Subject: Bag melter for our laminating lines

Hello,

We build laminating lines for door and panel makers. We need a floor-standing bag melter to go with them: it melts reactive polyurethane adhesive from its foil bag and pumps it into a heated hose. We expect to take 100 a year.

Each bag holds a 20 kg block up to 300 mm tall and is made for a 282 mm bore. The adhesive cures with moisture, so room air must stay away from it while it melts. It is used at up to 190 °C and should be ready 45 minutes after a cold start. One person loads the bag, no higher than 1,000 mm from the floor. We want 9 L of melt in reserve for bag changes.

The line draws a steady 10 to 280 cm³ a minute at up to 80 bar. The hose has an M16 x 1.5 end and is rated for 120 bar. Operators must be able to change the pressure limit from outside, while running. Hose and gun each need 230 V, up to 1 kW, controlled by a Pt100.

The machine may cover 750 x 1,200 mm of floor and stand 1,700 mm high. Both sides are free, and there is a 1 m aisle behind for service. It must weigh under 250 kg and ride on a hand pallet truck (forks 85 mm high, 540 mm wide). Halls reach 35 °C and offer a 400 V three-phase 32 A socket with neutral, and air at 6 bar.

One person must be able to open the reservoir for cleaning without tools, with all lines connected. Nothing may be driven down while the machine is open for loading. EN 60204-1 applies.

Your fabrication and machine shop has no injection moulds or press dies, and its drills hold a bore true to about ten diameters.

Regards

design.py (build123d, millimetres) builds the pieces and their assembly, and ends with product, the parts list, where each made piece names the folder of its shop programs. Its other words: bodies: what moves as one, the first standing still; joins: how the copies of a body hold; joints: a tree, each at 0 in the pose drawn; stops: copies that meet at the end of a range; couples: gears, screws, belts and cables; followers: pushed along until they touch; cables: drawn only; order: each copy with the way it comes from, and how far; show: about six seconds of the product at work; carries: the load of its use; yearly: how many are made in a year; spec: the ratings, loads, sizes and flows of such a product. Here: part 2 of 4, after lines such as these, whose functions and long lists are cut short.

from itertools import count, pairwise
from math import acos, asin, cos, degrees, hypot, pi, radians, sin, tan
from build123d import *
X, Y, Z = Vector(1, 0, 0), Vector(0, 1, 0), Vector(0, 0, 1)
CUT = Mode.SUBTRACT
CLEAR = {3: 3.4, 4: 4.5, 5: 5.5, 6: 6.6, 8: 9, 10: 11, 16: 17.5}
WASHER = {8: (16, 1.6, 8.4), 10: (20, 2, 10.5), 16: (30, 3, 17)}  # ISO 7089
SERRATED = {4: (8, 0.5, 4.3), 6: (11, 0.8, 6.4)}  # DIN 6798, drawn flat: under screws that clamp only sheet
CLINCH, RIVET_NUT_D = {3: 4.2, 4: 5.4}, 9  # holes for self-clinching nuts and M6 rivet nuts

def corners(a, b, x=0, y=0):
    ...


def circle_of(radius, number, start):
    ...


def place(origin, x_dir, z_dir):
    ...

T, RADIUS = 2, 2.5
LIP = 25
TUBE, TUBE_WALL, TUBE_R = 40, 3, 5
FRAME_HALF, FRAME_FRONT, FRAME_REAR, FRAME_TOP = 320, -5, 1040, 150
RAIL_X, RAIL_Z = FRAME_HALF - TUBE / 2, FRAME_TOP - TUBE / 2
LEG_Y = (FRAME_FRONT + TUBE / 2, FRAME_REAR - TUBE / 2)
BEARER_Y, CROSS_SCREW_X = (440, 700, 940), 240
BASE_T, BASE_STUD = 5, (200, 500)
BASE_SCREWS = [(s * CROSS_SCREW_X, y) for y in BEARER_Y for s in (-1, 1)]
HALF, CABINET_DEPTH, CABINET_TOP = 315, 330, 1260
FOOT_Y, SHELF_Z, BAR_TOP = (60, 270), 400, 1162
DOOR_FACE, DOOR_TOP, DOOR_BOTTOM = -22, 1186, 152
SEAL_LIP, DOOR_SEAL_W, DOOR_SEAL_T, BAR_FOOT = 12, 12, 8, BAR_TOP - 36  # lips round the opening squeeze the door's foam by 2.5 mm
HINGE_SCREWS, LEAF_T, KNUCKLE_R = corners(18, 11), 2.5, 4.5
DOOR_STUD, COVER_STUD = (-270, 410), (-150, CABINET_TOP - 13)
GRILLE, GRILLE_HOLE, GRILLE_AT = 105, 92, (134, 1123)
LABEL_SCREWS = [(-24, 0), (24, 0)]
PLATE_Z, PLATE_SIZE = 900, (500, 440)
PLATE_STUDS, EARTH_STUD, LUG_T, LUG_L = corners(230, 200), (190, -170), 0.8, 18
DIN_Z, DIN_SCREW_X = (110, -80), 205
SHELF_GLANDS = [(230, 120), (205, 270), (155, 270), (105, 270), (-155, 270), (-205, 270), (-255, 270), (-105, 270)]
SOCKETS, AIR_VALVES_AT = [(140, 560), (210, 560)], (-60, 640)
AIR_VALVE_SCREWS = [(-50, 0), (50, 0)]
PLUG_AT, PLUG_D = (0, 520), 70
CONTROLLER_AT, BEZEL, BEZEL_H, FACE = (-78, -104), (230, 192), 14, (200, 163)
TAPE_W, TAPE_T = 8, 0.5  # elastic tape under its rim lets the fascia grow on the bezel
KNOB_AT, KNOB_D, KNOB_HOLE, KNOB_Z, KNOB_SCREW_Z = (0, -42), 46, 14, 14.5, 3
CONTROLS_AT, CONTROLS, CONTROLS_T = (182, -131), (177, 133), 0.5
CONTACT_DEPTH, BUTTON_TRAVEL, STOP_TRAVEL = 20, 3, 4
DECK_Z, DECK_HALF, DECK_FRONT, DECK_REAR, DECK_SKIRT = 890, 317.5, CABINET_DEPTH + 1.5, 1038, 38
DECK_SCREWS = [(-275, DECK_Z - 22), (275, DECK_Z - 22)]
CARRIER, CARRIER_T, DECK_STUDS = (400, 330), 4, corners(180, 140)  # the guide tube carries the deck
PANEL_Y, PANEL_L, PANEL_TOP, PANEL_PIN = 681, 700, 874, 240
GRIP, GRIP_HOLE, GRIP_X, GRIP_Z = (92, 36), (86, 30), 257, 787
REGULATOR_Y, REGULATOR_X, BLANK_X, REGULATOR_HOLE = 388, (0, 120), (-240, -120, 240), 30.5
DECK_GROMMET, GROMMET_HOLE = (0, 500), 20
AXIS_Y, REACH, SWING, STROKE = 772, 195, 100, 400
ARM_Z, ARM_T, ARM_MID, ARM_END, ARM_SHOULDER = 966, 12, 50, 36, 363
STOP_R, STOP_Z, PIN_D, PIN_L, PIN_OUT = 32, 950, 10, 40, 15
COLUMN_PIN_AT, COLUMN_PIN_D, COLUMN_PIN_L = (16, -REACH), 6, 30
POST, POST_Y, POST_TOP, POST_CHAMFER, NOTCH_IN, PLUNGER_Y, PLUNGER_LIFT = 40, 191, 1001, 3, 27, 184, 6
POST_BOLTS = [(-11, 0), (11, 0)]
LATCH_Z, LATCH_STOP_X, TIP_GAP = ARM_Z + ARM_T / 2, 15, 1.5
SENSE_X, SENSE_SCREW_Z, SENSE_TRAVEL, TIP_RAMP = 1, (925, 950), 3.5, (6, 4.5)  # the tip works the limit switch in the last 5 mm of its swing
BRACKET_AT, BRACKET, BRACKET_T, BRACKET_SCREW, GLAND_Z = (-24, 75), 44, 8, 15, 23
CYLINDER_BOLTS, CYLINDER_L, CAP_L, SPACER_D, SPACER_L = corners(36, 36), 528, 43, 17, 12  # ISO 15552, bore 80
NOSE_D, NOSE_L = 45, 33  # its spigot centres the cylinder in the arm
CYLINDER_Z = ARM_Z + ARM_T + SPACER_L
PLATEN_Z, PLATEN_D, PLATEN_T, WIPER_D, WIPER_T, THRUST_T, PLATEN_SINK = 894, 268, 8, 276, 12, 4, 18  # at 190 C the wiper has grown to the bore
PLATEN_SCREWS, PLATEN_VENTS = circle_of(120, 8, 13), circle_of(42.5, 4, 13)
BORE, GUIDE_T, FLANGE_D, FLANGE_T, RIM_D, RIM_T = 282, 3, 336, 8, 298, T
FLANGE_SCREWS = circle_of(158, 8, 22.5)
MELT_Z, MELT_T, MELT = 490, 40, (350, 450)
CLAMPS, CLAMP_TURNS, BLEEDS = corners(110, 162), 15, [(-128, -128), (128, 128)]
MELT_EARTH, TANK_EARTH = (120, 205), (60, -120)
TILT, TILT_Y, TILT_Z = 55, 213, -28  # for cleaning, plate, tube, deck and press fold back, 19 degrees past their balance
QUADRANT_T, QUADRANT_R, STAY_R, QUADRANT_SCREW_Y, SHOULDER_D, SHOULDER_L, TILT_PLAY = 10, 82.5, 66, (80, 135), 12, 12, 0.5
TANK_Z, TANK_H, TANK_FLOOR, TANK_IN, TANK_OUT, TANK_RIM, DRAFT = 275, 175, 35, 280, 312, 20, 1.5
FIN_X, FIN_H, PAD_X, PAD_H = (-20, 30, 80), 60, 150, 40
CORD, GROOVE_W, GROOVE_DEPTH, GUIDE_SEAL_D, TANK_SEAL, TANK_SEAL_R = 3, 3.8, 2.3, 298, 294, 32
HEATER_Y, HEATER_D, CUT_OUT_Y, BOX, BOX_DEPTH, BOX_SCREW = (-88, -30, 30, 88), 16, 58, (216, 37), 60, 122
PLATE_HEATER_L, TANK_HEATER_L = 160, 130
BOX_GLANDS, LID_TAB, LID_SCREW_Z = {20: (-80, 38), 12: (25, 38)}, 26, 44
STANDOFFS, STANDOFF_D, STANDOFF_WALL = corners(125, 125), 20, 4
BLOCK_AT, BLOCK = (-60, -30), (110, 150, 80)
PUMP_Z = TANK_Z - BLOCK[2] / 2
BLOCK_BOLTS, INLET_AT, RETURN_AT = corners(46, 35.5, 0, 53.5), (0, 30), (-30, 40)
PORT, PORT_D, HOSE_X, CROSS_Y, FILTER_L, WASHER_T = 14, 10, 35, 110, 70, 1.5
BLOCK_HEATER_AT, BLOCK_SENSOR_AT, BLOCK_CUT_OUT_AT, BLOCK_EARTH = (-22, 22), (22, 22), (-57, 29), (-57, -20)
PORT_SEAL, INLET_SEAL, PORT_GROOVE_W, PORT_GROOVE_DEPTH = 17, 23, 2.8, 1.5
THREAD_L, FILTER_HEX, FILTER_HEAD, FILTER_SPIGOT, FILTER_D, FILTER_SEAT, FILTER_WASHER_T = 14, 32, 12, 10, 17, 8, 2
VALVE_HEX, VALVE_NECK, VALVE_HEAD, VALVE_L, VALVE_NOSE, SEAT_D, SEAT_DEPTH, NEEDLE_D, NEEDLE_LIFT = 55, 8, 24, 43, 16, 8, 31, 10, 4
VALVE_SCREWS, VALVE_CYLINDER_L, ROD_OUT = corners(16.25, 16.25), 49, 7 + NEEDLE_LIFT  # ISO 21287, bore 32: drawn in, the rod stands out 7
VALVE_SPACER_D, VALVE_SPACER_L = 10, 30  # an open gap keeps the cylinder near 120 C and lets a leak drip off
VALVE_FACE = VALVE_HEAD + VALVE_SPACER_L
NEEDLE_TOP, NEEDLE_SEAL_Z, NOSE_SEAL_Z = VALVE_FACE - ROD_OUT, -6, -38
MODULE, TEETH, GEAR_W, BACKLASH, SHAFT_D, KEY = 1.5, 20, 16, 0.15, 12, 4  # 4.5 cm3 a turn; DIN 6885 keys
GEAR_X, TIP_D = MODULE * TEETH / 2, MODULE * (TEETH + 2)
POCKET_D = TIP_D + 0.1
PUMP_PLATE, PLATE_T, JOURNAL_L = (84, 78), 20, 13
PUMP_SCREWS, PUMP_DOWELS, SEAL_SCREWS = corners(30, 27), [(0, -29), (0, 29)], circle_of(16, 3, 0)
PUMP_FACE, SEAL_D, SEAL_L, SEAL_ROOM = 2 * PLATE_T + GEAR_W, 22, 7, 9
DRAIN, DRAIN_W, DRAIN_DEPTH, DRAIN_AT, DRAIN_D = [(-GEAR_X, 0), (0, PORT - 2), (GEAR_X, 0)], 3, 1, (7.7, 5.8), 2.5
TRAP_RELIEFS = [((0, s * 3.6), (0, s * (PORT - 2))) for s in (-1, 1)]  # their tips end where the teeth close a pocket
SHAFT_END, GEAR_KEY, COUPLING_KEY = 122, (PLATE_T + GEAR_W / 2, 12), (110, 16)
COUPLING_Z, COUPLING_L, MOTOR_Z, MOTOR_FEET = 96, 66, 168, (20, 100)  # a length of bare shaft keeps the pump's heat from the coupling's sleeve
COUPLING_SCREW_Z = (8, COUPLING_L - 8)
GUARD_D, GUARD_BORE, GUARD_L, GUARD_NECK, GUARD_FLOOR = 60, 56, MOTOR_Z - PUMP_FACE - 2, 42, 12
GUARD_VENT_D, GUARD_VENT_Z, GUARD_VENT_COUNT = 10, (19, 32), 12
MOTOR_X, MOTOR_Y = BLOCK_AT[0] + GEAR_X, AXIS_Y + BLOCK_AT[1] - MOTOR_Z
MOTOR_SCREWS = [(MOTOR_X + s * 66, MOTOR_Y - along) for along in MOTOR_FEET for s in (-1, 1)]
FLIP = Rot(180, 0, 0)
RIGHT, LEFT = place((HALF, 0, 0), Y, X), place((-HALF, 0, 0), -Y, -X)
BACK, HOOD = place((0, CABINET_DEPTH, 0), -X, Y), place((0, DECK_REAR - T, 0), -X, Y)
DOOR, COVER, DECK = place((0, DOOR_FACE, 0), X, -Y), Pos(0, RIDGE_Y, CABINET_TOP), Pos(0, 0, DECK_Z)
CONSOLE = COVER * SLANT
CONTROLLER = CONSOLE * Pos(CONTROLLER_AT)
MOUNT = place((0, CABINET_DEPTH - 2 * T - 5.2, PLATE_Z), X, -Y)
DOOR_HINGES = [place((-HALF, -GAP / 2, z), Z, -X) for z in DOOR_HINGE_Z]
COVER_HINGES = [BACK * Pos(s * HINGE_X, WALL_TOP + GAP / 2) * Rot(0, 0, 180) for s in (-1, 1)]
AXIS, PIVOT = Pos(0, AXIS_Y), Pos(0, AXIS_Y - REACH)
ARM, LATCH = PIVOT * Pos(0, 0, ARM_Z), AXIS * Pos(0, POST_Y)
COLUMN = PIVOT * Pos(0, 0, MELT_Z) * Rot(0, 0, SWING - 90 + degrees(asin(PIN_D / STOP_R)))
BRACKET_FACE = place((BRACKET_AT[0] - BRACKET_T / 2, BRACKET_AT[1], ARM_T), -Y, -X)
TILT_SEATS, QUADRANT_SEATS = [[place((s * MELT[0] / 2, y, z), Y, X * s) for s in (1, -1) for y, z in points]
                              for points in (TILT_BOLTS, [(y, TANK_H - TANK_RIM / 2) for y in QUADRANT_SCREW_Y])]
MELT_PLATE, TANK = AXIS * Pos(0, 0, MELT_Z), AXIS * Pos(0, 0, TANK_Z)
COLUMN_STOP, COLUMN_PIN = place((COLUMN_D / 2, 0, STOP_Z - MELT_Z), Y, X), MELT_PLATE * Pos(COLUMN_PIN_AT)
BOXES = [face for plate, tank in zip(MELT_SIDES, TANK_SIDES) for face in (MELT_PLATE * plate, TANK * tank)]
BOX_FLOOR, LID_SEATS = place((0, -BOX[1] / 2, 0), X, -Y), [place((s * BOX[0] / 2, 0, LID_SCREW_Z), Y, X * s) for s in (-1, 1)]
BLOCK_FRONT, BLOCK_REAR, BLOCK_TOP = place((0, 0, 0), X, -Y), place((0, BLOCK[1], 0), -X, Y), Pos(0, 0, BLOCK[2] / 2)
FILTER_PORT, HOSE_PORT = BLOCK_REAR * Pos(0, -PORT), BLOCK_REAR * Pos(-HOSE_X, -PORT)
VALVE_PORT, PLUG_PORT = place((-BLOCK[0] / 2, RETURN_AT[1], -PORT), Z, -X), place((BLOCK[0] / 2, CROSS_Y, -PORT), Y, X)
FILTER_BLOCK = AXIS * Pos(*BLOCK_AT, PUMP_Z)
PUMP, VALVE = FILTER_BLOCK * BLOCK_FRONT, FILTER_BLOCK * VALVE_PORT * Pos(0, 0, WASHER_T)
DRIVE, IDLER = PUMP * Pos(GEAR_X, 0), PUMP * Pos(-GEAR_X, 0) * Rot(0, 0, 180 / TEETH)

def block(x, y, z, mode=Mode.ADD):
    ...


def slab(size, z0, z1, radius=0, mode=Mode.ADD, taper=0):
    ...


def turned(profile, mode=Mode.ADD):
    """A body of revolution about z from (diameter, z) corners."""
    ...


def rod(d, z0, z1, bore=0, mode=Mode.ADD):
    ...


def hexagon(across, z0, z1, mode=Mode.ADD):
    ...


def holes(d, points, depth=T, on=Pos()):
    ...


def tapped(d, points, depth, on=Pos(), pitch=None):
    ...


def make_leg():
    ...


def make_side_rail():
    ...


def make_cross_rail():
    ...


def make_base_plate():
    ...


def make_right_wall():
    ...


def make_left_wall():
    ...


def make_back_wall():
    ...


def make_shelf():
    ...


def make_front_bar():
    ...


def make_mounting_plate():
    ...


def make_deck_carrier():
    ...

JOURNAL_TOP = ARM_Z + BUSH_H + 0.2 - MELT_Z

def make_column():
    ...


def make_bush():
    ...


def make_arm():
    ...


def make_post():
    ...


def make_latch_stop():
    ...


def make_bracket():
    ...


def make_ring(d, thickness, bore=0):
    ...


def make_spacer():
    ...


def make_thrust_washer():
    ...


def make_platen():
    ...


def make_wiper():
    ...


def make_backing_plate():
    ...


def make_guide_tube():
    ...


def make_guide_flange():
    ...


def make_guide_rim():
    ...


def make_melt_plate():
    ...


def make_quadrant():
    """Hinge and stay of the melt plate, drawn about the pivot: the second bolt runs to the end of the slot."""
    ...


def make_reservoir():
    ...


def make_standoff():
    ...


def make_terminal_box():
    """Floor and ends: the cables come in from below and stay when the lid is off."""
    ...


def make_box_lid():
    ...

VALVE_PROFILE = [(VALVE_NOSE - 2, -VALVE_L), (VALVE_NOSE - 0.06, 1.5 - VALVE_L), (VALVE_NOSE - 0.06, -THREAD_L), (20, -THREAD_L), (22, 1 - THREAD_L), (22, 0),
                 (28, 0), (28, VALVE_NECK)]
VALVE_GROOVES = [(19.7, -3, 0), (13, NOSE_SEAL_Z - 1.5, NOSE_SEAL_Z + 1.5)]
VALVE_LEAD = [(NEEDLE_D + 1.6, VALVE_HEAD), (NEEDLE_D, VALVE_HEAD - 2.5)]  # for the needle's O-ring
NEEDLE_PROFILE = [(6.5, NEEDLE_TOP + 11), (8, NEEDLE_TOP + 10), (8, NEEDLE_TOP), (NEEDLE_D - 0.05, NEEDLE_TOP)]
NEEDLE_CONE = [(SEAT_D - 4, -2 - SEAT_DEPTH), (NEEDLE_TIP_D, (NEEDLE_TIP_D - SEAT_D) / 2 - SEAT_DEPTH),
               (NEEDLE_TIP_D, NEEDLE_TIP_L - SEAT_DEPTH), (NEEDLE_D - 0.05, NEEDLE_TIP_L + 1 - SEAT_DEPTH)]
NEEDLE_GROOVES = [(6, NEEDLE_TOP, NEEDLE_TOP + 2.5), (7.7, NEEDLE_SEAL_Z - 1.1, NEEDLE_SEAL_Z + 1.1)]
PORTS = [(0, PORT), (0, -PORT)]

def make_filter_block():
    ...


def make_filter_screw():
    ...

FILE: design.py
def make_valve_body():
    top = Pos(0, 0, VALVE_HEAD)
    with BuildPart() as body:
        hexagon(VALVE_HEX, VALVE_NECK, VALVE_HEAD)
        turned([(0, -VALVE_L), *VALVE_PROFILE, (0, VALVE_NECK)])
        for d, z0, z1 in VALVE_GROOVES:
            rod(VALVE_HEX, z0, z1, d, CUT)
        holes(SEAT_D, [(0, 0)], VALVE_HEAD + VALVE_L, top)
        holes(NEEDLE_D, [(0, 0)], VALVE_HEAD + SEAT_DEPTH, top)
        turned([(0, VALVE_HEAD), *VALVE_LEAD, (0, VALVE_LEAD[1][1])], CUT)
        holes(6, [(0, 0)], VALVE_NOSE, place((VALVE_NOSE / 2, 0, 4.5 - SEAT_DEPTH), Y, X))
        holes(5, VALVE_SCREWS, VALVE_HEAD, top)
    return body.part


def make_valve_spacer():
    return make_ring(VALVE_SPACER_D, VALVE_SPACER_L, CLEAR[5])

def make_needle():
    with BuildPart() as needle:
        turned([(0, NEEDLE_PROFILE[0][1]), *NEEDLE_PROFILE, *reversed(NEEDLE_CONE), (0, NEEDLE_CONE[0][1])])
        for d, z0, z1 in NEEDLE_GROOVES:
            rod(2 * NEEDLE_D, z0, z1, d, CUT)
    return needle.part


def pump_plate(thickness):
    slab(PUMP_PLATE, -thickness, 0, 6)
    holes(CLEAR[8], PUMP_SCREWS, thickness)
    holes(6, PUMP_DOWELS, thickness)


def side_grooves(z):
    """They lead what leaks along the journals back to the inlet, so that no pressure stands on the shaft seal, and free the melt that the mesh traps."""
    with BuildSketch(Plane.XY.offset(z)) as groove:
        for start, end in [*pairwise(DRAIN), *TRAP_RELIEFS]:
            SlotCenterPoint((Vector(start) + Vector(end)) / 2, end, DRAIN_W)
    extrude(groove.sketch, DRAIN_DEPTH, both=True, mode=CUT)


def make_port_plate():
    with BuildPart() as plate:
        pump_plate(PLATE_T)
        holes(PORT_D, PORTS, PLATE_T)
        holes(SHAFT_D, [(-GEAR_X, 0), (GEAR_X, 0)], JOURNAL_L + 0.5)
        side_grooves(0)
    return plate.part


def make_gear_case():
    with BuildPart() as case:
        pump_plate(GEAR_W)
        holes(POCKET_D, [(-GEAR_X, 0), (GEAR_X, 0)], GEAR_W)
        holes(PORT_D + 4, [(0, PORT - 2), (0, 2 - PORT)], GEAR_W)
    return case.part


def make_front_plate():
    with BuildPart() as plate:
        pump_plate(PLATE_T)
        holes(SHAFT_D, [(GEAR_X, 0)], PLATE_T)
        holes(SHAFT_D, [(-GEAR_X, 0)], JOURNAL_L + 0.5, Pos(0, 0, -PLATE_T) * FLIP)
        tapped(4, SEAL_SCREWS, 10, Pos(GEAR_X, 0))
        holes(SEAL_D, [(GEAR_X, 0)], SEAL_ROOM)
        holes(DRAIN_D, [DRAIN_AT], PLATE_T)
        side_grooves(-PLATE_T)
    return plate.part


GUARD_PROFILE = [(GUARD_NECK, 0), (GUARD_NECK, GUARD_FLOOR - 3), (GUARD_D, GUARD_FLOOR - 3)]
GUARD_VENTS = [Rot(0, 0, 360 * k / GUARD_VENT_COUNT) * place((GUARD_D / 2, 0, z), Y, X) for z in GUARD_VENT_Z for k in range(GUARD_VENT_COUNT)]


def make_coupling_guard():
    """Keeps the shaft seal in and fingers out; a key reaches the coupling's screws through its side, and vents cool the bare shaft."""
    with BuildPart() as guard:
        turned([*GUARD_PROFILE, (GUARD_D, GUARD_L), (GUARD_BORE, GUARD_L), (GUARD_BORE, GUARD_FLOOR), (SHAFT_D + 5, GUARD_FLOOR), (SHAFT_D + 5, 0)])
        holes(CLEAR[4], SEAL_SCREWS, GUARD_FLOOR, Pos(0, 0, GUARD_FLOOR))
        holes(8, [(0, z) for z in COUPLING_SCREW_Z], GUARD_D / 4, place((GUARD_D / 2, 0, COUPLING_Z - PUMP_FACE), Y, X))
        with Locations(GUARD_VENTS):
            rod(GUARD_VENT_D, -GUARD_D / 4, 0, mode=CUT)
    return guard.part


GEAR_FACE = GEAR_W - 0.06
KEYWAY_TO = SHAFT_D / 2 + 1.8


def make_gear():
    base, root = GEAR_X * cos(radians(20)), GEAR_X - 1.25 * MODULE

    def flank(r, side):
        roll = acos(base / max(r, base))
        angle = (pi * MODULE - BACKLASH) / (4 * GEAR_X) + tan(radians(20)) - radians(20) - tan(roll) + roll
        return r * cos(angle), side * r * sin(angle)

    with BuildSketch() as tooth:
        with BuildLine():
            for s in (-1, 1):
                Line(flank(root - 1, s), flank(base, s))
                Spline([flank(base + (TIP_D / 2 - base) * k / 4, s) for k in range(5)])
            ThreePointArc(flank(TIP_D / 2, -1), (TIP_D / 2, 0), flank(TIP_D / 2, 1))
            Line(flank(root - 1, -1), flank(root - 1, 1))
        make_face()
    with BuildPart() as gear:
        with BuildSketch():
            Circle(root)
            with PolarLocations(0, TEETH):
                add(tooth.sketch)
            Circle(SHAFT_D / 2, mode=CUT)
            Rectangle(KEYWAY_TO, KEY, align=(Align.MIN, Align.CENTER), mode=CUT)
        extrude(amount=GEAR_FACE)
    return gear.part


KEY_FLOOR, JOURNAL, GEAR_SEAT = SHAFT_D / 2 - 2.5, SHAFT_D - 0.04, SHAFT_D + 0.02
SHAFT_START, IDLER_END = PLATE_T - JOURNAL_L, PLATE_T + GEAR_W + JOURNAL_L
SEAT_Z = (PLATE_T + 1, PLATE_T + GEAR_W - 1)


def make_shaft(end, keys):
    with BuildPart() as shaft:
        rod(JOURNAL, SHAFT_START, end)
        chamfer(shaft.edges().filter_by(GeomType.CIRCLE), 0.8)
        rod(GEAR_SEAT, *SEAT_Z)
        for z, length in keys:
            with Locations((KEY_FLOOR, 0, z)):
                add(make_key(length), mode=CUT)
    return shaft.part


def make_drive_shaft():
    return make_shaft(SHAFT_END, [GEAR_KEY, COUPLING_KEY])


def make_idler_shaft():
    return make_shaft(IDLER_END, [GEAR_KEY])


# Standard parts
HEAD = {4: 7, 5: 8.5, 6: 10, 8: 13, 10: 16, 16: 24}


def make_cap_screw(d, length):
    with BuildPart() as screw:
        turned([(0, -length), (d, -length), (d, 0), (HEAD[d], 0), (HEAD[d], d), (0, d)])
        hexagon(0.8 * d, d / 2, d, CUT)
    return screw.part


def make_pan_screw(d, length, head, height):
    with BuildPart() as screw:
        turned([(0, -length), (d, -length), (d, 0), (head, 0), (0.9 * head, 0.4 * height), (0.45 * head, height), (0, height)])
        hexagon(0.6 * d, height / 3, height, CUT)
    return screw.part


def make_button_screw(d, length):
    return make_pan_screw(d, length, 1.9 * d, 0.55 * d)


def make_countersunk_screw(d, length):
    with BuildPart() as screw:
        turned([(0, -length), (d, -length), (d, -0.62 * d), (2.24 * d, 0), (0, 0)])
        hexagon(0.6 * d, -d / 2, 0, CUT)
    return screw.part


def make_set_screw(d, length):
    with BuildPart() as screw:
        rod(d, -length, 0)
        hexagon(d / 2, -d / 2, 0, CUT)
    return screw.part

def make_nut(d, across, height):
    with BuildPart() as nut:
        hexagon(across, 0, height)
        turned([(d, 0), (across, 0), (1.2 * across, 0.06 * across), (1.2 * across, height - 0.06 * across), (across, height), (d, height)], Mode.INTERSECT)
    return nut.part


def make_lock_nut():
    with BuildPart() as nut:
        add(make_nut(8, 13, 6))
        turned([(8, 6), (13, 6), (10, 8), (8, 8)])
    return nut.part


def make_clinch_nut(d, across, height):
    with BuildPart() as nut:
        turned([(d, -0.9), (CLINCH[d], -0.9), (CLINCH[d], 0), (across, 0), (across, height), (d, height)])
    return nut.part


def make_dome_nut():
    with BuildPart() as nut:
        add(make_nut(24, 36, 19.2))
        rod(34.2, 19.2, 48)
        fillet(nut.edges().group_by(Axis.Z)[-1], 17)
        rod(24, 0, 28.8, mode=CUT)
    return nut.part


def make_fitting(d, length, across, height, nose=(), bore=0):
    """A threaded hexagon; nose is the (diameter, z) outline that stands on it."""
    with BuildPart() as fitting:
        rod(d, -length, 0)
        hexagon(across, 0, height)
        if nose:
            turned([(0, height), (nose[0][0], height), *nose, (0, nose[-1][1])])
        if bore:
            Hole(bore / 2)
    return fitting.part


def make_weld_pin(length, collar=11):
    with BuildPart() as pin:
        turned([(0, 0), (collar, 0), (collar, 1), (8, 2.5), (8, length - 1), (6, length), (0, length)])
    return pin.part

def make_spring_pin(d, length):  # ISO 8752
    return make_ring(d, length, 0.6 * d)


def make_shoulder_screw():
    top = SHOULDER_L + 9
    with BuildPart() as screw:
        turned([(0, -16), (10, -16), (10, 0), (SHOULDER_D, 0), (SHOULDER_D, SHOULDER_L), (18, SHOULDER_L), (18, top), (0, top)])
        hexagon(6, top - 5, top, CUT)
    return screw.part


def make_star_screw():
    with BuildPart() as screw:
        turned([(0, -60), (10, -60), (10, 0), (20, 0), (20, 14), (50, 20), (50, 29), (44, 32), (0, 32)])
        holes(14, circle_of(27, 7, 0), 32, Pos(0, 0, 32))
    return screw.part


def make_o_ring(mean, cord):
    with BuildPart() as ring:
        Torus(mean / 2, cord / 2)
    return ring.part


def make_tank_seal():
    with BuildPart() as ring:
        with BuildSketch(mode=Mode.PRIVATE) as groove:
            RectangleRounded(TANK_SEAL, TANK_SEAL, TANK_SEAL_R)
        with BuildSketch(Plane.XZ):
            with Locations((TANK_SEAL / 2, 0)):
                Circle(CORD / 2)
        sweep(path=groove.sketch.wire())
    return ring.part


def make_key(length):
    with BuildPart() as key:
        with BuildSketch(Plane.YZ):
            SlotOverall(length, KEY, rotation=90)
        extrude(amount=KEY)
    return key.part


# Bought units
def make_cylinder():
    with BuildPart() as cylinder:
        for z0, z1, d, ear in [(0, CAP_L, 93, 21.5), (CAP_L, CYLINDER_L - CAP_L, 90, 20), (CYLINDER_L - CAP_L, CYLINDER_L, 93, 21.5)]:
            with BuildSketch(Plane.XY.offset(z0)):
                Circle(d / 2)
                for angle in (45, 135):
                    RectangleRounded(102 + ear, ear, 7, rotation=angle)
                Rectangle(d / 2, 72, align=(Align.MAX, Align.CENTER))
            extrude(amount=z1 - z0)
        rod(NOSE_D - 0.1, -NOSE_L, CYLINDER_L + 4)
        rod(80, CAP_L, CYLINDER_L - CAP_L, mode=CUT)
        rod(25.1, -NOSE_L, CAP_L, mode=CUT)
        holes(10, CYLINDER_BOLTS, 20, FLIP)
        holes(10, CYLINDER_BOLTS, 20, Pos(0, 0, CYLINDER_L))
        block((-47, -41), (-16, -10), (CYLINDER_L - 12, CYLINDER_L), CUT)
        block((-47, -41), (17, 23), (CAP_L, CYLINDER_L - CAP_L), CUT)  # sensor groove
        with Locations([place((-45, 0, z), Y, -X) for z in (CAP_L / 2, CYLINDER_L - CAP_L / 2)]):
            rod(16, 0, 14)  # push-in elbows
    return cylinder.part


def make_piston_rod():
    piston = CAP_L + STROKE
    with BuildPart() as piston_rod:
        turned([(0, -86), (20, -86), (20, -46), (25, -46), (25, piston), (79.9, piston), (79.9, CYLINDER_L - CAP_L), (0, CYLINDER_L - CAP_L)])
    return piston_rod.part


def make_box(x, y, z):
    with BuildPart() as box:
        block(x, y, z)
    return box.part


def make_plunger_pin():
    with BuildPart() as pin:
        turned([(0, -27.5), (6, -27.5), (6, 15), (13, 15), (14, 21), (25, 22), (25, 26), (22, 28), (16, 28), (14, 27), (0, 27)])
        split(bisect_by=Plane((2.5, 0, -27.5), z_dir=(5, 0, 5.5)))  # the closing arm lifts the pin by this bevel
    return pin.part


def make_limit_switch():
    with BuildPart() as switch:
        with Locations((0, 15)):
            rod(26, 860, 912)
        fillet(switch.edges().group_by(Axis.Z)[-1], 11)
        block((SENSE_X - 9, SENSE_X + 9), (0, 12), (895, LATCH_Z + 8))
        with Locations(place((SENSE_X, 0, LATCH_Z), X, -Y)):
            rod(8, 0, POST - NOTCH_IN)
            rod(6.1, -3, POST - NOTCH_IN, mode=CUT)
        for z in SENSE_SCREW_Z:
            holes(CLEAR[4], [(0, 0)], 12, place((SENSE_X, 12, z), X, Y))
    return switch.part


def make_switch_plunger():
    with BuildPart() as plunger:
        rod(6, -3, POST - NOTCH_IN + TIP_GAP)
        fillet(plunger.edges().group_by(Axis.Z)[-1], 2.9)
    return plunger.part


def make_heater(d, length, thread):
    with BuildPart() as heater:
        add(make_fitting(thread, 11, thread + 2, 8, [(d - 2, 18)]))
        rod(d - 0.05, -length, 0)
    return heater.part


def make_sensor():
    with BuildPart() as sensor:
        add(make_fitting(8, 9, 12, 6, [(6, 16)]))
        rod(4.9, -40, 0)
    return sensor.part


def make_stud_unit(size, height):
    with BuildPart() as unit:
        slab(size, 0, height, 2)
        rod(4, -7, 0)
    return unit.part


def make_jacket():
    with BuildPart() as jacket:
        slab((MELT[0], MELT[0]), PAD_H + 2, TANK_H - TANK_RIM - 6, 40)
        slab((TANK_OUT, TANK_OUT), TANK_H - TANK_RIM, 0, 20, CUT, DRAFT)
    return jacket.part


def make_filter():
    with BuildPart() as cartridge:
        rod(FILTER_D - 0.1, -FILTER_L, 0, 12)
        for z in range(16, FILTER_L - FILTER_SEAT, 11):  # windows behind the mesh
            holes(7, [(0, 0)], 20, place((10, 0, -z), Y, X))
    return cartridge.part


def make_valve_cylinder():
    with BuildPart() as cylinder:
        slab((47, 47), 0, VALVE_CYLINDER_L, 5)
        rod(12.1, 0, 12, mode=CUT)
        rod(32, 12, 29, mode=CUT)
        holes(CLEAR[5], VALVE_SCREWS, VALVE_CYLINDER_L, Pos(0, 0, VALVE_CYLINDER_L))
    return cylinder.part


def make_valve_rod():
    with BuildPart() as piston:
        turned([(8, -ROD_OUT), (12, -ROD_OUT), (12, 13), (31.9, 13), (31.9, 29 - NEEDLE_LIFT), (0, 29 - NEEDLE_LIFT), (0, 12 - ROD_OUT), (8, 12 - ROD_OUT)])
    return piston.part


def make_coupling():
    with BuildPart() as coupling:
        turned([(JOURNAL, 0), (38, 0), (38, 16), (52, 16), (52, COUPLING_L - 16), (38, COUPLING_L - 16), (38, COUPLING_L), (20, COUPLING_L), (20, 30), (JOURNAL, 30)])
        block((0, KEYWAY_TO), (-KEY / 2, KEY / 2), (0, 30), CUT)
        block((0, 12.8), (-3, 3), (30, COUPLING_L), CUT)
        holes(6, [(z, 0) for z in COUPLING_SCREW_Z], 15, place((0, 19, 0), Z, Y))
    return coupling.part


def make_gearmotor():
    foot = FRAME_TOP + BASE_T - PUMP_Z
    with BuildPart() as motor:
        with Locations((0, (foot + 60) / 2)):
            slab((110, 60 - foot), 0, 120, 6)
        block((-78, 78), (foot, foot + 12), (4, 116))
        slab((130, 130), 120, 320, 40)
        slab((140, 140), 320, 370, 44)
        block((-40, 40), (60, 100), (160, 250))
        rod(20.1, 0, 30, mode=CUT)
        holes(CLEAR[8], [(x - MOTOR_X, y - MOTOR_Y) for x, y in MOTOR_SCREWS], 12, place((0, foot + 12, 0), X, Y))
    return motor.part


def make_motor_shaft():
    with BuildPart() as shaft:
        rod(20, -40, 30)
        block((0, 12.5), (-3, 3), (-36, -8))
    return shaft.part


def make_leaf(side, knuckles):
    """Half of a 50 mm screw-on hinge."""
    with BuildPart() as leaf:
        block((-25, 25), sorted((side * 5, side * 17)), (0, LEAF_T))
        for start, end in knuckles:
            block((start, end), sorted((0, side * 5)), (0, LEAF_T))
            with Locations(place((0, 0, KNUCKLE_R), Y, X)):
                rod(2 * KNUCKLE_R, start, end)
        with Locations(place((0, 0, KNUCKLE_R), Y, X)):
            rod(4, -25, 25) if side > 0 else rod(4.1, -25, 25, mode=CUT)
        holes(CLEAR[4], HINGE_SCREWS, LEAF_T, Pos(0, 0, LEAF_T))
    return leaf.part


def make_door_seal():
    inset = RADIUS + T / 2
    x, low, high = HALF - LIP - inset, SHELF_Z - LIP - inset, BAR_FOOT - inset
    with BuildPart() as seal:
        for grow, mode in [(DOOR_SEAL_W / 2, Mode.ADD), (-DOOR_SEAL_W / 2, CUT)]:
            block((-x - grow, x + grow), (low - grow, high + grow), (-T - DOOR_SEAL_T, -T), mode)
    return seal.part


def make_fascia_tape():
    with BuildPart() as tape:
        slab(FACE, -TAPE_T, 0, 6)
        slab([size - 2 * TAPE_W for size in FACE], -TAPE_T, 0, mode=CUT)
    return tape.part


def key_lug():
    block((-1.4, 1.4), (10, 12.5), (-1.8, 0))


def make_barrel(d, height, length, bore, recess, flats=0):
    """The front ring and M22 barrel of an operator, with its lug, or of a lock, with its flats."""
    with BuildPart() as barrel:
        turned([(bore, -length), (22, -length), (22, 0), (d, 0), (d, height / 2), (d - 3, height), (recess, height), (recess, 0), (bore, 0)])
        if flats:
            for s in (-1, 1):
                block(sorted((s * flats / 2, s * d)), (-d, d), (-length, 0), CUT)
        else:
            key_lug()
    return barrel.part


LOCK_L = T - DOOR_FACE


def make_lock_insert():
    with BuildPart() as insert:
        turned([(0, 3), (17.8, 3), (17.8, 0), (13.9, 0), (13.9, -LOCK_L), (0, -LOCK_L)])
        rod(13, 0.5, 3, 6, CUT)
        slab((8, 8), -LOCK_L - 3, -LOCK_L)
        holes(5, [(0, 0)], 12, Pos(0, 0, -LOCK_L - 3) * FLIP)
    return insert.part


def make_lock_cam():
    with BuildPart() as cam:
        with Locations((18, 0)):
            slab((56, 19), -3, 0, 6, taper=50)  # ramps draw the door onto its seal
        slab((8, 8), -3, 0, mode=CUT)
    return cam.part


def make_actuator(profile, stem, grip=None):
    """The moving part of an operator, whose stem works the contact block; grip is the (width, length, height) of a handle."""
    with BuildPart() as actuator:
        turned([(0, -stem), (13.9, -stem), (13.9, profile[0][1]), *profile, (0, profile[-1][1])])
        if grip:
            slab(grip[:2], profile[-1][1], grip[2], grip[0] / 2 - 1, taper=4)
    return actuator.part


def make_contact_block(size, depth):
    with BuildPart() as contacts:
        slab(size, 0, depth, 2)
        rod(22, 0, CONTACT_DEPTH, mode=CUT)
    return contacts.part


def make_encoder():
    with BuildPart() as encoder:
        slab((12, 12), 0, 6.5)
        rod(6.1, 2, 6.5, mode=CUT)
    return encoder.part


def make_encoder_shaft():
    with BuildPart() as shaft:
        rod(6, 2, 20)
        block((-3, 3), (1.5, 3), (10, 20), CUT)
    return shaft.part


def make_main_switch():
    with BuildPart() as switch:
        slab((65, 65), 0, 9, 4)
        turned([(62, 9), (60, 22), (57, 24), (52, 24), (50, 12), (0, 12), (0, 9)])
        rod(22, -16, 0)
        key_lug()
        rod(14, -16, 12, mode=CUT)
    return switch.part


def snap_skirt(hole, depth):
    """A thin skirt with two barbs, for a cut-out in the sheet."""
    slab((hole[0] - 0.2, hole[1] - 0.2), -depth, 0, 1.5)
    slab((hole[0] + 1, hole[1] / 2), -T, -T - 3, taper=10)


def make_grille(fan=False):
    inner = GRILLE_HOLE - 8
    with BuildPart() as grille:
        slab((GRILLE, GRILLE), 0, 6, 3)
        snap_skirt((GRILLE_HOLE, GRILLE_HOLE), 40 if fan else 14)
        slab((GRILLE_HOLE - 3, GRILLE_HOLE - 3), -40, 0, 1, CUT)
        slab((inner, inner), 0, 6, 3, CUT)
        with Locations([Pos(0, 8 * k, 2) * Rot(-25, 0, 0) for k in range(-4, 5)]):
            Box(inner + 2, 4.5, 1.5)
        if fan:
            rod(34, -40, -16)
            with Locations([Rot(0, 0, 45 * k) * Pos(0, 0, -28) * Rot(30, 0, 0) for k in (0, 2)]):
                Box(GRILLE_HOLE - 2, 22, 2)
    return grille.part


def make_grip():
    with BuildPart() as grip:
        slab(GRIP, 0, 2, 1)
        snap_skirt(GRIP_HOLE, 18)
        slab((GRIP_HOLE[0] - 3, GRIP_HOLE[1] - 3), 2, -16.5, 1, CUT)
    return grip.part


def make_blank():
    with BuildPart() as plug:
        d = REGULATOR_HOLE
        turned([(0, 1.5), (38, 1.5), (40, 0), (d - 0.2, 0), (d - 0.2, -T), (d + 0.8, -T), (d - 1, -7), (d - 3, -7), (d - 3, 0), (0, 0)])
    return plug.part


def make_grommet():
    with BuildPart() as grommet:
        d = GROMMET_HOLE
        turned([(15, 2), (d + 4, 2), (d + 4, 0), (d, 0), (d, -T), (d + 1.5, -T), (d - 1, -5), (15, -5)])
    return grommet.part


def make_label_holder():
    with BuildPart() as holder:
        slab((65, 34), 0, 6, 1)
        slab((62, 31), 2, 6, mode=CUT)
        holes(CLEAR[3], LABEL_SCREWS, on=Pos(0, 0, 2))
    return holder.part


def make_regulator():
    with BuildPart() as regulator:
        slab((42, 42), -70, 0, 4)
        turned([(0, 0), (30, 0), (30, 12), (26, 12), (29, 16), (28, 52), (23, 52), (23, 50), (0, 50)])
    return regulator.part


def make_air_valves():
    with BuildPart() as valves:
        slab((120, 50), 0, 10, 2)
        with Locations((-18, 0), (18, 0)):
            slab((28, 110), 10, 42, 2)
        holes(CLEAR[4], AIR_VALVE_SCREWS, 10, Pos(0, 0, 10))
    return valves.part


def make_mains_plug():  # IEC 60309
    with BuildPart() as plug:
        turned([(0, 0), (26, 0), (30, 25), (52, 40), (PLUG_D, 105), (PLUG_D, 115), (57, 115), (57, 160), (52, 160), (52, 118), (0, 118)])
        with Locations(circle_of(15, 5, 90)):
            rod(6, 118, 158)
    return plug.part


def make_earth_lug():
    with BuildPart() as lug:
        rod(11, 0, LUG_T, 6.4)
        block((4, LUG_L), (-2.5, 2.5), (0, LUG_T))
        block((9, LUG_L), (-2.5, 2.5), (0, 5))
    return lug.part


def make_din_rail():
    """EN 60715, 35 x 7.5."""
    with BuildPart() as rail:
        slab((2 * DIN_SCREW_X + 24, 27), 0, 7.5)
        slab((2 * DIN_SCREW_X + 24, 35), 6.5, 7.5)
        slab((2 * DIN_SCREW_X + 24, 25), 1, 7.5, mode=CUT)
        holes(CLEAR[4], [(-DIN_SCREW_X, 0), (DIN_SCREW_X, 0)], 1, Pos(0, 0, 1))
    return rail.part


def make_rail_unit(width, height, depth):
    with BuildPart() as unit:
        slab((width, height), 7.5, 0.7 * depth)
        slab((width, 0.55 * height), 0.7 * depth, depth)
        for s in (-1, 1):
            block((-width / 2, width / 2), sorted((s * 17.5, s * 18.7)), (5, 7.5))
            block((-width / 2, width / 2), sorted((s * 17, s * 17.5)), (5, 6.5))
    return unit.part


# What sits on the two rails: (x, rail, width, height, depth)
BREAKER, CONTACTOR, SUPPLY, TERMINALS = (150, 0, 72, 85, 75), (70, 0, 45, 80, 90), (-20, 0, 40, 90, 100), (130, 1, 110, 50, 50)
FUSES, SIGNALS = (46, 1, 48, 100, 60), (-175, 1, 40, 50, 50)
INVERTER, RELAYS = (-130, 0, 70, 140, 130), [(x, 1, 36, 100, 110) for x in (-120, -60, 0)]
SAFETY, HOSE_RELAYS = (24, 0, 22.5, 100, 115), [(x, 0, 17.5, 100, 100) for x in (-80, -55)]


def on_rail(unit):
    return MOUNT * Pos(unit[0], DIN_Z[unit[1]])


def at(face, points, z=0, turn=Pos()):
    return [face * Pos(*p, z) * turn for p in points]


def under(face, points, z=0):
    return at(face, points, z, FLIP)


def copies(piece, places):
    return [spot * piece for spot in places]


O = [(0, 0)]
SHELF, BASE = Pos(0, 0, SHELF_Z), Pos(0, 0, FRAME_TOP + BASE_T)
CYLINDER, PLATEN_TOP = AXIS * Pos(0, 0, CYLINDER_Z), AXIS * Pos(0, 0, PLATEN_Z + 2 * PLATEN_T + WIPER_T)
OPERATOR = CONSOLE * Pos(0, 0, CONTROLS_T)
LATCH_STOP = LATCH * Pos(LATCH_STOP_X, NOTCH_IN - POST / 2, LATCH_Z)
POST_REAR = LATCH * place((0, POST / 2, 0), -X, Y)
ARM_GLAND = ARM * BRACKET_FACE * Pos(0, GLAND_Z)
KNOB = CONTROLLER * Pos(KNOB_AT)
EARTH_POINTS = at(MOUNT, [EARTH_STUD]) + under(DOOR, [DOOR_STUD], -T) + under(BACK, [COVER_STUD], -T)
EARTH_POINTS += [BASE * Pos(BASE_STUD) * Rot(0, 0, -90), MELT_PLATE * Pos(MELT_EARTH), TANK * FLIP * Pos(TANK_EARTH), FILTER_BLOCK * PLUG_PORT * Pos(BLOCK_EARTH)]
BOX_FLOORS, UNDER_DECK = [box * BOX_FLOOR for box in BOXES], AXIS * Pos(0, 0, DECK_Z - T)
QUADRANTS = [MELT_PLATE * place((s * (MELT[0] / 2 + WASHER[8][1] + QUADRANT_T / 2) + QUADRANT_T / 2, TILT_Y, TILT_Z), Y, X) for s in (1, -1)]
SENSE = LATCH * place((SENSE_X, POST / 2, LATCH_Z), X, -Y)
MAINS_PLUG = place((*PLUG_AT, PLUG_D / 2), X, Y)
FILTER = FILTER_BLOCK * FILTER_PORT * Pos(0, 0, FILTER_WASHER_T)
BLOCK_CUT_OUT = FILTER_BLOCK * PLUG_PORT * Pos(BLOCK_CUT_OUT_AT)


def behind(faces, points):
    return [spot for face in faces for spot in under(face, points, -T)]


def on_washers(d, seats):
    return [seat * Pos(0, 0, SERRATED[d][1]) for seat in seats]


LID_SCREWS = [box * seat * Pos(0, 0, T) for box in BOXES for seat in LID_SEATS]
BOX_SCREWS = [box * Pos(s * BOX_SCREW, 0, T) for box in BOXES for s in (-1, 1)]
RAIL_SCREWS = at(MOUNT, [(s * DIN_SCREW_X, z) for z in DIN_Z for s in (-1, 1)], 1)

FOOT_SCREWS = at(Pos(), [(s * RAIL_X, y) for y in FOOT_Y for s in (-1, 1)] + [(s * CROSS_SCREW_X, LEG_Y[1]) for s in (-1, 1)], FRAME_TOP + T)
PANEL_PINS, HOOD_SCREWS = at(Pos(0, PANEL_Y), corners(RAIL_X, PANEL_PIN), FRAME_TOP), at(HOOD, DECK_SCREWS, T)

# Self-clinching nuts in each sheet and rivet nuts in each rail
CLINCHED = {
    "Door": behind(DOOR_HINGES, HINGE_SCREWS[:2]), "Left wall": behind(DOOR_HINGES, HINGE_SCREWS[2:]), "Cover": behind(COVER_HINGES, HINGE_SCREWS[:2]),
    "Back wall": behind(COVER_HINGES, HINGE_SCREWS[2:]) + behind([BACK * Pos(AIR_VALVES_AT)], AIR_VALVE_SCREWS),
    "Mounting plate": behind([MOUNT], [(s * DIN_SCREW_X, z) for z in DIN_Z for s in (-1, 1)]), "End hood": behind([HOOD], DECK_SCREWS),
    **{f"Terminal box-{k}": behind([box * seat for seat in LID_SEATS], O) for k, box in enumerate(BOXES, 1)}}
RIVETED = {
    **{f"Side rail-{k}": [(s * RAIL_X, y) for y in (*FOOT_Y, PANEL_Y - PANEL_PIN, PANEL_Y + PANEL_PIN)] for k, s in [(1, -1), (2, 1)]},
    **{f"Cross rail-{k}": [(s * CROSS_SCREW_X, y) for s in (-1, 1)] for k, y in enumerate((LEG_Y[1], *BEARER_Y), 2)}}

if __name__ == "__main__":
    nut_6, ring_nut = make_nut(6, 10, 5.2), make_nut(25, 34, 6)
    fixed_leaf, moving_leaf = make_leaf(1, [(-25, -10), (10, 25)]), make_leaf(-1, [(-9.8, 9.8)])
    operator = make_barrel(30, 7, 16, 14, 23)
    assembly = Compound(children=[
        *copies(make_leg(), [place((s * RAIL_X, y, 0), Z, out) for y, out in zip(LEG_Y, (-Y, Y)) for s in (-1, 1)]),  # Leg
        *copies(make_side_rail(), [place((s * RAIL_X, FRAME_FRONT, RAIL_Z), Y, Z) for s in (-1, 1)]),  # Side rail
        *copies(make_cross_rail(), [Pos(TUBE - FRAME_HALF, y, RAIL_Z) for y in LEG_Y + BEARER_Y]),  # Cross rail
        *copies(make_ring(RIVET_NUT_D, 14, 6), under(Pos(), sum(RIVETED.values(), []), FRAME_TOP)),  # Rivet nut
        BASE * make_base_plate(),  # Base plate-1
        *copies(make_cap_screw(6, 16), at(BASE, BASE_SCREWS)),  # Base screw
        *copies(make_standoff(), at(BASE * AXIS, STANDOFFS)),  # Stand-off
        *copies(make_cap_screw(10, 140), under(BASE * AXIS, STANDOFFS, -BASE_T)),  # Stand-off screw

        TANK * make_reservoir(),  # Reservoir-1
        TANK * make_jacket(),  # Insulation-1
        TANK * Pos(0, 0, TANK_H - GROOVE_DEPTH / 2) * make_tank_seal(),  # Tank seal-1
        MELT_PLATE * make_melt_plate(),  # Melt plate-1
        *copies(make_ring(*WASHER[8]), under(FILTER_BLOCK, BLOCK_BOLTS, -BLOCK[2] / 2) + [TANK * seat for seat in QUADRANT_SEATS] + under(UNDER_DECK, DECK_STUDS, -CARRIER_T)),  # Washer
        *copies(make_quadrant(), QUADRANTS),  # Quadrant
        *copies(make_cap_screw(8, 30), [TANK * seat * Pos(0, 0, WASHER[8][1] + QUADRANT_T) for seat in QUADRANT_SEATS]),  # Quadrant screw
        *copies(make_shoulder_screw(), [MELT_PLATE * seat for seat in TILT_SEATS]),  # Tilt bolt
        *copies(make_star_screw(), at(MELT_PLATE, CLAMPS)),  # Clamp screw
        *copies(make_ring(12, WASHER_T, 8.2), at(MELT_PLATE, BLEEDS)),  # Bleed washer
        *copies(make_fitting(8, 16, 13, 5.3), at(MELT_PLATE, BLEEDS, WASHER_T)),  # Bleed screw
        MELT_PLATE * Pos(0, 0, -GROOVE_DEPTH / 2) * make_o_ring(GUIDE_SEAL_D, CORD),  # Guide seal-1
        MELT_PLATE * make_guide_tube(),  # Guide tube-1
        MELT_PLATE * Pos(0, 0, FLANGE_T) * make_guide_flange(),  # Guide flange-1
        AXIS * Pos(0, 0, DECK_Z - RIM_T) * make_guide_rim(),  # Guide rim-1
        UNDER_DECK * make_deck_carrier(),  # Deck carrier-1
        *copies(make_cap_screw(6, 20), at(MELT_PLATE, FLANGE_SCREWS, FLANGE_T)),  # Flange screw
        *copies(make_heater(HEATER_D, PLATE_HEATER_L, 20), [box * Pos(y, 0) for box in BOXES[::2] for y in HEATER_Y]),  # Plate heater
        *copies(make_heater(HEATER_D, TANK_HEATER_L, 20), [box * Pos(y, 0) for box in BOXES[1::2] for y in HEATER_Y]),  # Tank heater
        *copies(make_sensor(), BOXES[:2] + at(FILTER_BLOCK * BLOCK_REAR, [BLOCK_SENSOR_AT])),  # Sensor
        *copies(make_stud_unit((22, 18), 14), [box * Pos(CUT_OUT_Y, 0) for box in BOXES] + [BLOCK_CUT_OUT]),  # Cut-out
        *copies(make_stud_unit((24, 22), 18), [box * Pos(-CUT_OUT_Y, 0) for box in BOXES]),  # Heater terminal
        *copies(make_terminal_box(), BOX_FLOORS),  # Terminal box
        *copies(make_box_lid(), [box * Pos(0, 0, BOX_DEPTH) for box in BOXES]),  # Box lid
        *copies(make_button_screw(4, 8), on_washers(4, LID_SCREWS)),  # Lid screw
        *copies(make_cap_screw(4, 10), on_washers(4, BOX_SCREWS)),  # Box screw
        *copies(make_ring(*SERRATED[4]), LID_SCREWS + BOX_SCREWS + RAIL_SCREWS + HOOD_SCREWS),  # Small lock washer
        *copies(make_fitting(20, 8, 24, 4, [(20, 7), (24, 7), (24, 18), (19, 23)], 10), [floor * Pos(BOX_GLANDS[20]) for floor in BOX_FLOORS]),  # Heater gland
        *copies(make_nut(20, 24, 4), behind(BOX_FLOORS, [BOX_GLANDS[20]])),  # Heater gland nut
        *copies(make_fitting(12, 8, 15, 3.5, [(12, 5.5), (16.5, 5.5), (16.5, 17), (12, 22)], 5), [floor * Pos(BOX_GLANDS[12]) for floor in BOX_FLOORS[:2]]),  # Sensor gland
        *copies(make_fitting(12, 8, 15, 3.5), [floor * Pos(BOX_GLANDS[12]) for floor in BOX_FLOORS[2:]]),  # Blanking screw
        *copies(make_nut(12, 15, 4), behind(BOX_FLOORS, [BOX_GLANDS[12]])),  # Sensor gland nut

        FILTER_BLOCK * make_filter_block(),  # Filter block-1
        *copies(make_cap_screw(8, 100), under(FILTER_BLOCK, BLOCK_BOLTS, -BLOCK[2] / 2 - WASHER[8][1])),  # Block screw
        FILTER_BLOCK * BLOCK_TOP * Pos(*INLET_AT, -PORT_GROOVE_DEPTH / 2) * make_o_ring(INLET_SEAL, 2),  # Inlet seal-1
        *copies(make_o_ring(PORT_SEAL, 2), at(FILTER_BLOCK * BLOCK_TOP, [RETURN_AT], -PORT_GROOVE_DEPTH / 2) + at(PUMP, PORTS, -PORT_GROOVE_DEPTH / 2)),  # Port seal
        FILTER_BLOCK * BLOCK_REAR * Pos(BLOCK_HEATER_AT) * make_heater(10, 100, 14),  # Block heater-1
        FILTER * Pos(0, 0, -THREAD_L) * make_filter(),  # Filter-1
        FILTER * make_filter_screw(),  # Filter screw-1
        FILTER_BLOCK * FILTER_PORT * make_ring(30, FILTER_WASHER_T, 24.2),  # Filter washer-1
        FILTER_BLOCK * HOSE_PORT * make_fitting(16, 11, 22, 8, [(16, 20), (13, 23)], 8),  # Hose fitting-1
        FILTER_BLOCK * PLUG_PORT * make_fitting(12, 9, 17, 6),  # Plug-1
        FILTER_BLOCK * VALVE_PORT * make_ring(27, WASHER_T, 22.2),  # Valve washer-1
        VALVE * make_valve_body(),  # Valve body-1
        VALVE * Pos(0, 0, NOSE_SEAL_Z) * make_o_ring(14.5, 2),  # Nose seal-1
        VALVE * make_needle(),  # Needle-1
        VALVE * Pos(0, 0, NEEDLE_SEAL_Z) * make_o_ring(9, 1.5),  # Needle seal-1
        *copies(make_valve_spacer(), at(VALVE, VALVE_SCREWS, VALVE_HEAD)),  # Valve spacer
        VALVE * Pos(0, 0, VALVE_FACE) * make_valve_cylinder(),  # Valve cylinder-1
        VALVE * Pos(0, 0, VALVE_FACE) * make_valve_rod(),  # Valve rod-1
        *copies(make_cap_screw(5, 90), at(VALVE, VALVE_SCREWS, VALVE_FACE + VALVE_CYLINDER_L)),  # Valve screw

        PUMP * Pos(0, 0, PLATE_T) * make_port_plate(),  # Port plate-1
        PUMP * Pos(0, 0, PLATE_T + GEAR_W) * make_gear_case(),  # Gear case-1
        PUMP * Pos(0, 0, PUMP_FACE) * make_front_plate(),  # Front plate-1
        *copies(make_ring(6, 50), at(PUMP, PUMP_DOWELS, 3)),  # Pump dowel
        *copies(make_cap_screw(8, 70), at(PUMP, PUMP_SCREWS, PUMP_FACE)),  # Pump screw
        *copies(make_gear(), [shaft * Pos(0, 0, PLATE_T + (GEAR_W - GEAR_FACE) / 2) for shaft in (DRIVE, IDLER)]),  # Gear
        DRIVE * make_drive_shaft(),  # Drive shaft-1
        IDLER * make_idler_shaft(),  # Idler shaft-1
        *copies(make_key(GEAR_KEY[1]), [shaft * Pos(KEY_FLOOR, 0, GEAR_KEY[0]) for shaft in (DRIVE, IDLER)]),  # Gear key
        DRIVE * Pos(0, 0, PUMP_FACE) * make_coupling_guard(),  # Coupling guard-1
        DRIVE * Pos(0, 0, PUMP_FACE - SEAL_L) * make_ring(SEAL_D + 0.2, SEAL_L, SHAFT_D - 0.4),  # Shaft seal-1
        *copies(make_cap_screw(4, 20), at(DRIVE, SEAL_SCREWS, PUMP_FACE + GUARD_FLOOR)),  # Guard screw
        DRIVE * Pos(KEY_FLOOR, 0, COUPLING_KEY[0]) * make_key(COUPLING_KEY[1]),  # Coupling key-1
        DRIVE * Pos(0, 0, COUPLING_Z) * make_coupling(),  # Coupling-1
        *copies(make_set_screw(6, 10), [DRIVE * place((0, d / 2 + 10, COUPLING_Z + z), Z, Y) for d, z in zip((JOURNAL, 20), COUPLING_SCREW_Z)]),  # Coupling screw
        DRIVE * Pos(0, 0, MOTOR_Z) * make_gearmotor(),  # Gearmotor-1
        DRIVE * Pos(0, 0, MOTOR_Z) * make_motor_shaft(),  # Motor shaft-1
        *copies(make_cap_screw(8, 30), at(BASE, MOTOR_SCREWS, 12)),  # Motor screw
        *copies(make_lock_nut(), under(BASE, MOTOR_SCREWS, -BASE_T)),  # Motor nut

        COLUMN * make_column(),  # Column-1
        MELT_PLATE * Pos(0, -REACH, -MELT_T) * FLIP * make_ring(*WASHER[16]),  # Column washer-1
        MELT_PLATE * Pos(0, -REACH, -MELT_T - WASHER[16][1]) * FLIP * make_cap_screw(16, 65),  # Column screw-1
        *copies(make_spring_pin(PIN_D, PIN_L), [COLUMN * COLUMN_STOP * Pos(0, 0, PIN_OUT - PIN_L), ARM * Pos(0, -STOP_R, ARM_T - PIN_L)]),  # Stop pin
        COLUMN_PIN * Pos(0, 0, -COLUMN_PIN_L / 2) * make_spring_pin(COLUMN_PIN_D, COLUMN_PIN_L),  # Column pin-1
        LATCH * make_post(),  # Latch post-1
        *copies(make_ring(*WASHER[10]), under(LATCH, POST_BOLTS, MELT_Z - MELT_T)),  # Post washer
        *copies(make_cap_screw(10, 60), under(LATCH, POST_BOLTS, MELT_Z - MELT_T - WASHER[10][1])),  # Post screw
        LATCH_STOP * make_latch_stop(),  # Latch stop-1
        LATCH_STOP * place((5, -15.5, 0), Y, X) * make_set_screw(4, 12),  # Stop screw-1
        LATCH * Pos(0, POST / 2) * make_limit_switch(),  # Limit switch-1
        SENSE * make_switch_plunger(),  # Switch plunger-1
        *copies(make_cap_screw(4, 20), at(POST_REAR, [(-LATCH_STOP_X, LATCH_Z)]) + at(POST_REAR, [(-SENSE_X, z) for z in SENSE_SCREW_Z], 12)),  # Latch screw
        AXIS * Pos(0, PLUNGER_Y, POST_TOP) * make_fitting(12, 18, 14, 4, [(12, 15)], 6.1),  # Plunger body-1
        AXIS * Pos(0, PLUNGER_Y, POST_TOP) * make_plunger_pin(),  # Plunger pin-1
        ARM * make_arm(),  # Arm-1
        ARM * make_bush(),  # Bush-1
        COLUMN * Pos(0, 0, JOURNAL_TOP) * make_ring(44, 4, 25),  # Pivot washer-1
        PIVOT * Pos(0, 0, MELT_Z + JOURNAL_TOP + 4) * make_dome_nut(),  # Dome nut-1
        ARM * BRACKET_FACE * make_bracket(),  # Gland bracket-1
        *copies(make_cap_screw(4, 20), under(ARM * Pos(BRACKET_AT), [(0, -BRACKET_SCREW), (0, BRACKET_SCREW)])),  # Bracket screw
        *copies(make_fitting(25, 15, 30, 6, [(25, 10), (31, 10), (31, 24), (24, 30)], 18), [ARM_GLAND] + under(SHELF, SHELF_GLANDS, -T)),  # Gland
        *copies(ring_nut, under(ARM_GLAND, O, -BRACKET_T) + at(SHELF, SHELF_GLANDS) + under(BACK, SOCKETS, -T)),  # Gland nut

        *copies(make_spacer(), at(CYLINDER, CYLINDER_BOLTS, -SPACER_L)),  # Spacer

        CYLINDER * make_cylinder(),  # Cylinder-1
        CYLINDER * make_piston_rod(),  # Piston rod-1
        CYLINDER * make_box((-47, -41), (17, 23), (CAP_L + 6, CAP_L + 36)),  # Level switch-1
        *copies(make_cap_screw(10, 40), under(AXIS, CYLINDER_BOLTS, ARM_Z)),  # Cylinder screw
        PLATEN_TOP * make_platen(),  # Platen-1
        PLATEN_TOP * Pos(0, 0, -PLATEN_T) * make_wiper(),  # Wiper-1
        AXIS * Pos(0, 0, PLATEN_Z) * make_backing_plate(),  # Backing plate-1
        PLATEN_TOP * make_thrust_washer(),  # Thrust washer-1
        *copies(make_nut(20, 30, 10), at(PLATEN_TOP, O, THRUST_T) + under(PLATEN_TOP, O, -PLATEN_T)),  # Rod nut
        *copies(make_countersunk_screw(8, 40), under(AXIS, PLATEN_SCREWS, PLATEN_Z)),  # Platen screw
        *copies(make_lock_nut(), at(PLATEN_TOP, PLATEN_SCREWS)),  # Platen nut

        RIGHT * make_right_wall(),  # Right wall-1
        LEFT * make_left_wall(),  # Left wall-1
        BACK * make_back_wall(),  # Back wall-1
        SHELF * make_shelf(),  # Shelf-1
        place((0, T, 0), X, -Y) * make_front_bar(),  # Front bar-1
        *copies(make_clinch_nut(4, 7.9, 2), sum(CLINCHED.values(), [])),  # Clinch nut
        *copies(make_cap_screw(6, 12), on_washers(6, FOOT_SCREWS)),  # Foot screw
        MOUNT * make_mounting_plate(),  # Mounting plate-1
        *copies(make_ring(6, 16), under(BACK * Pos(0, PLATE_Z), PLATE_STUDS) + [point * Pos(0, 0, -t) for point, t in zip(EARTH_POINTS, (T, T, T, BASE_T))]),  # Stud
        *copies(make_ring(*SERRATED[6]), EARTH_POINTS + FOOT_SCREWS + PANEL_PINS),  # Lock washer
        *copies(make_earth_lug(), [point * Pos(0, 0, LUG_T) for point in EARTH_POINTS]),  # Earth lug
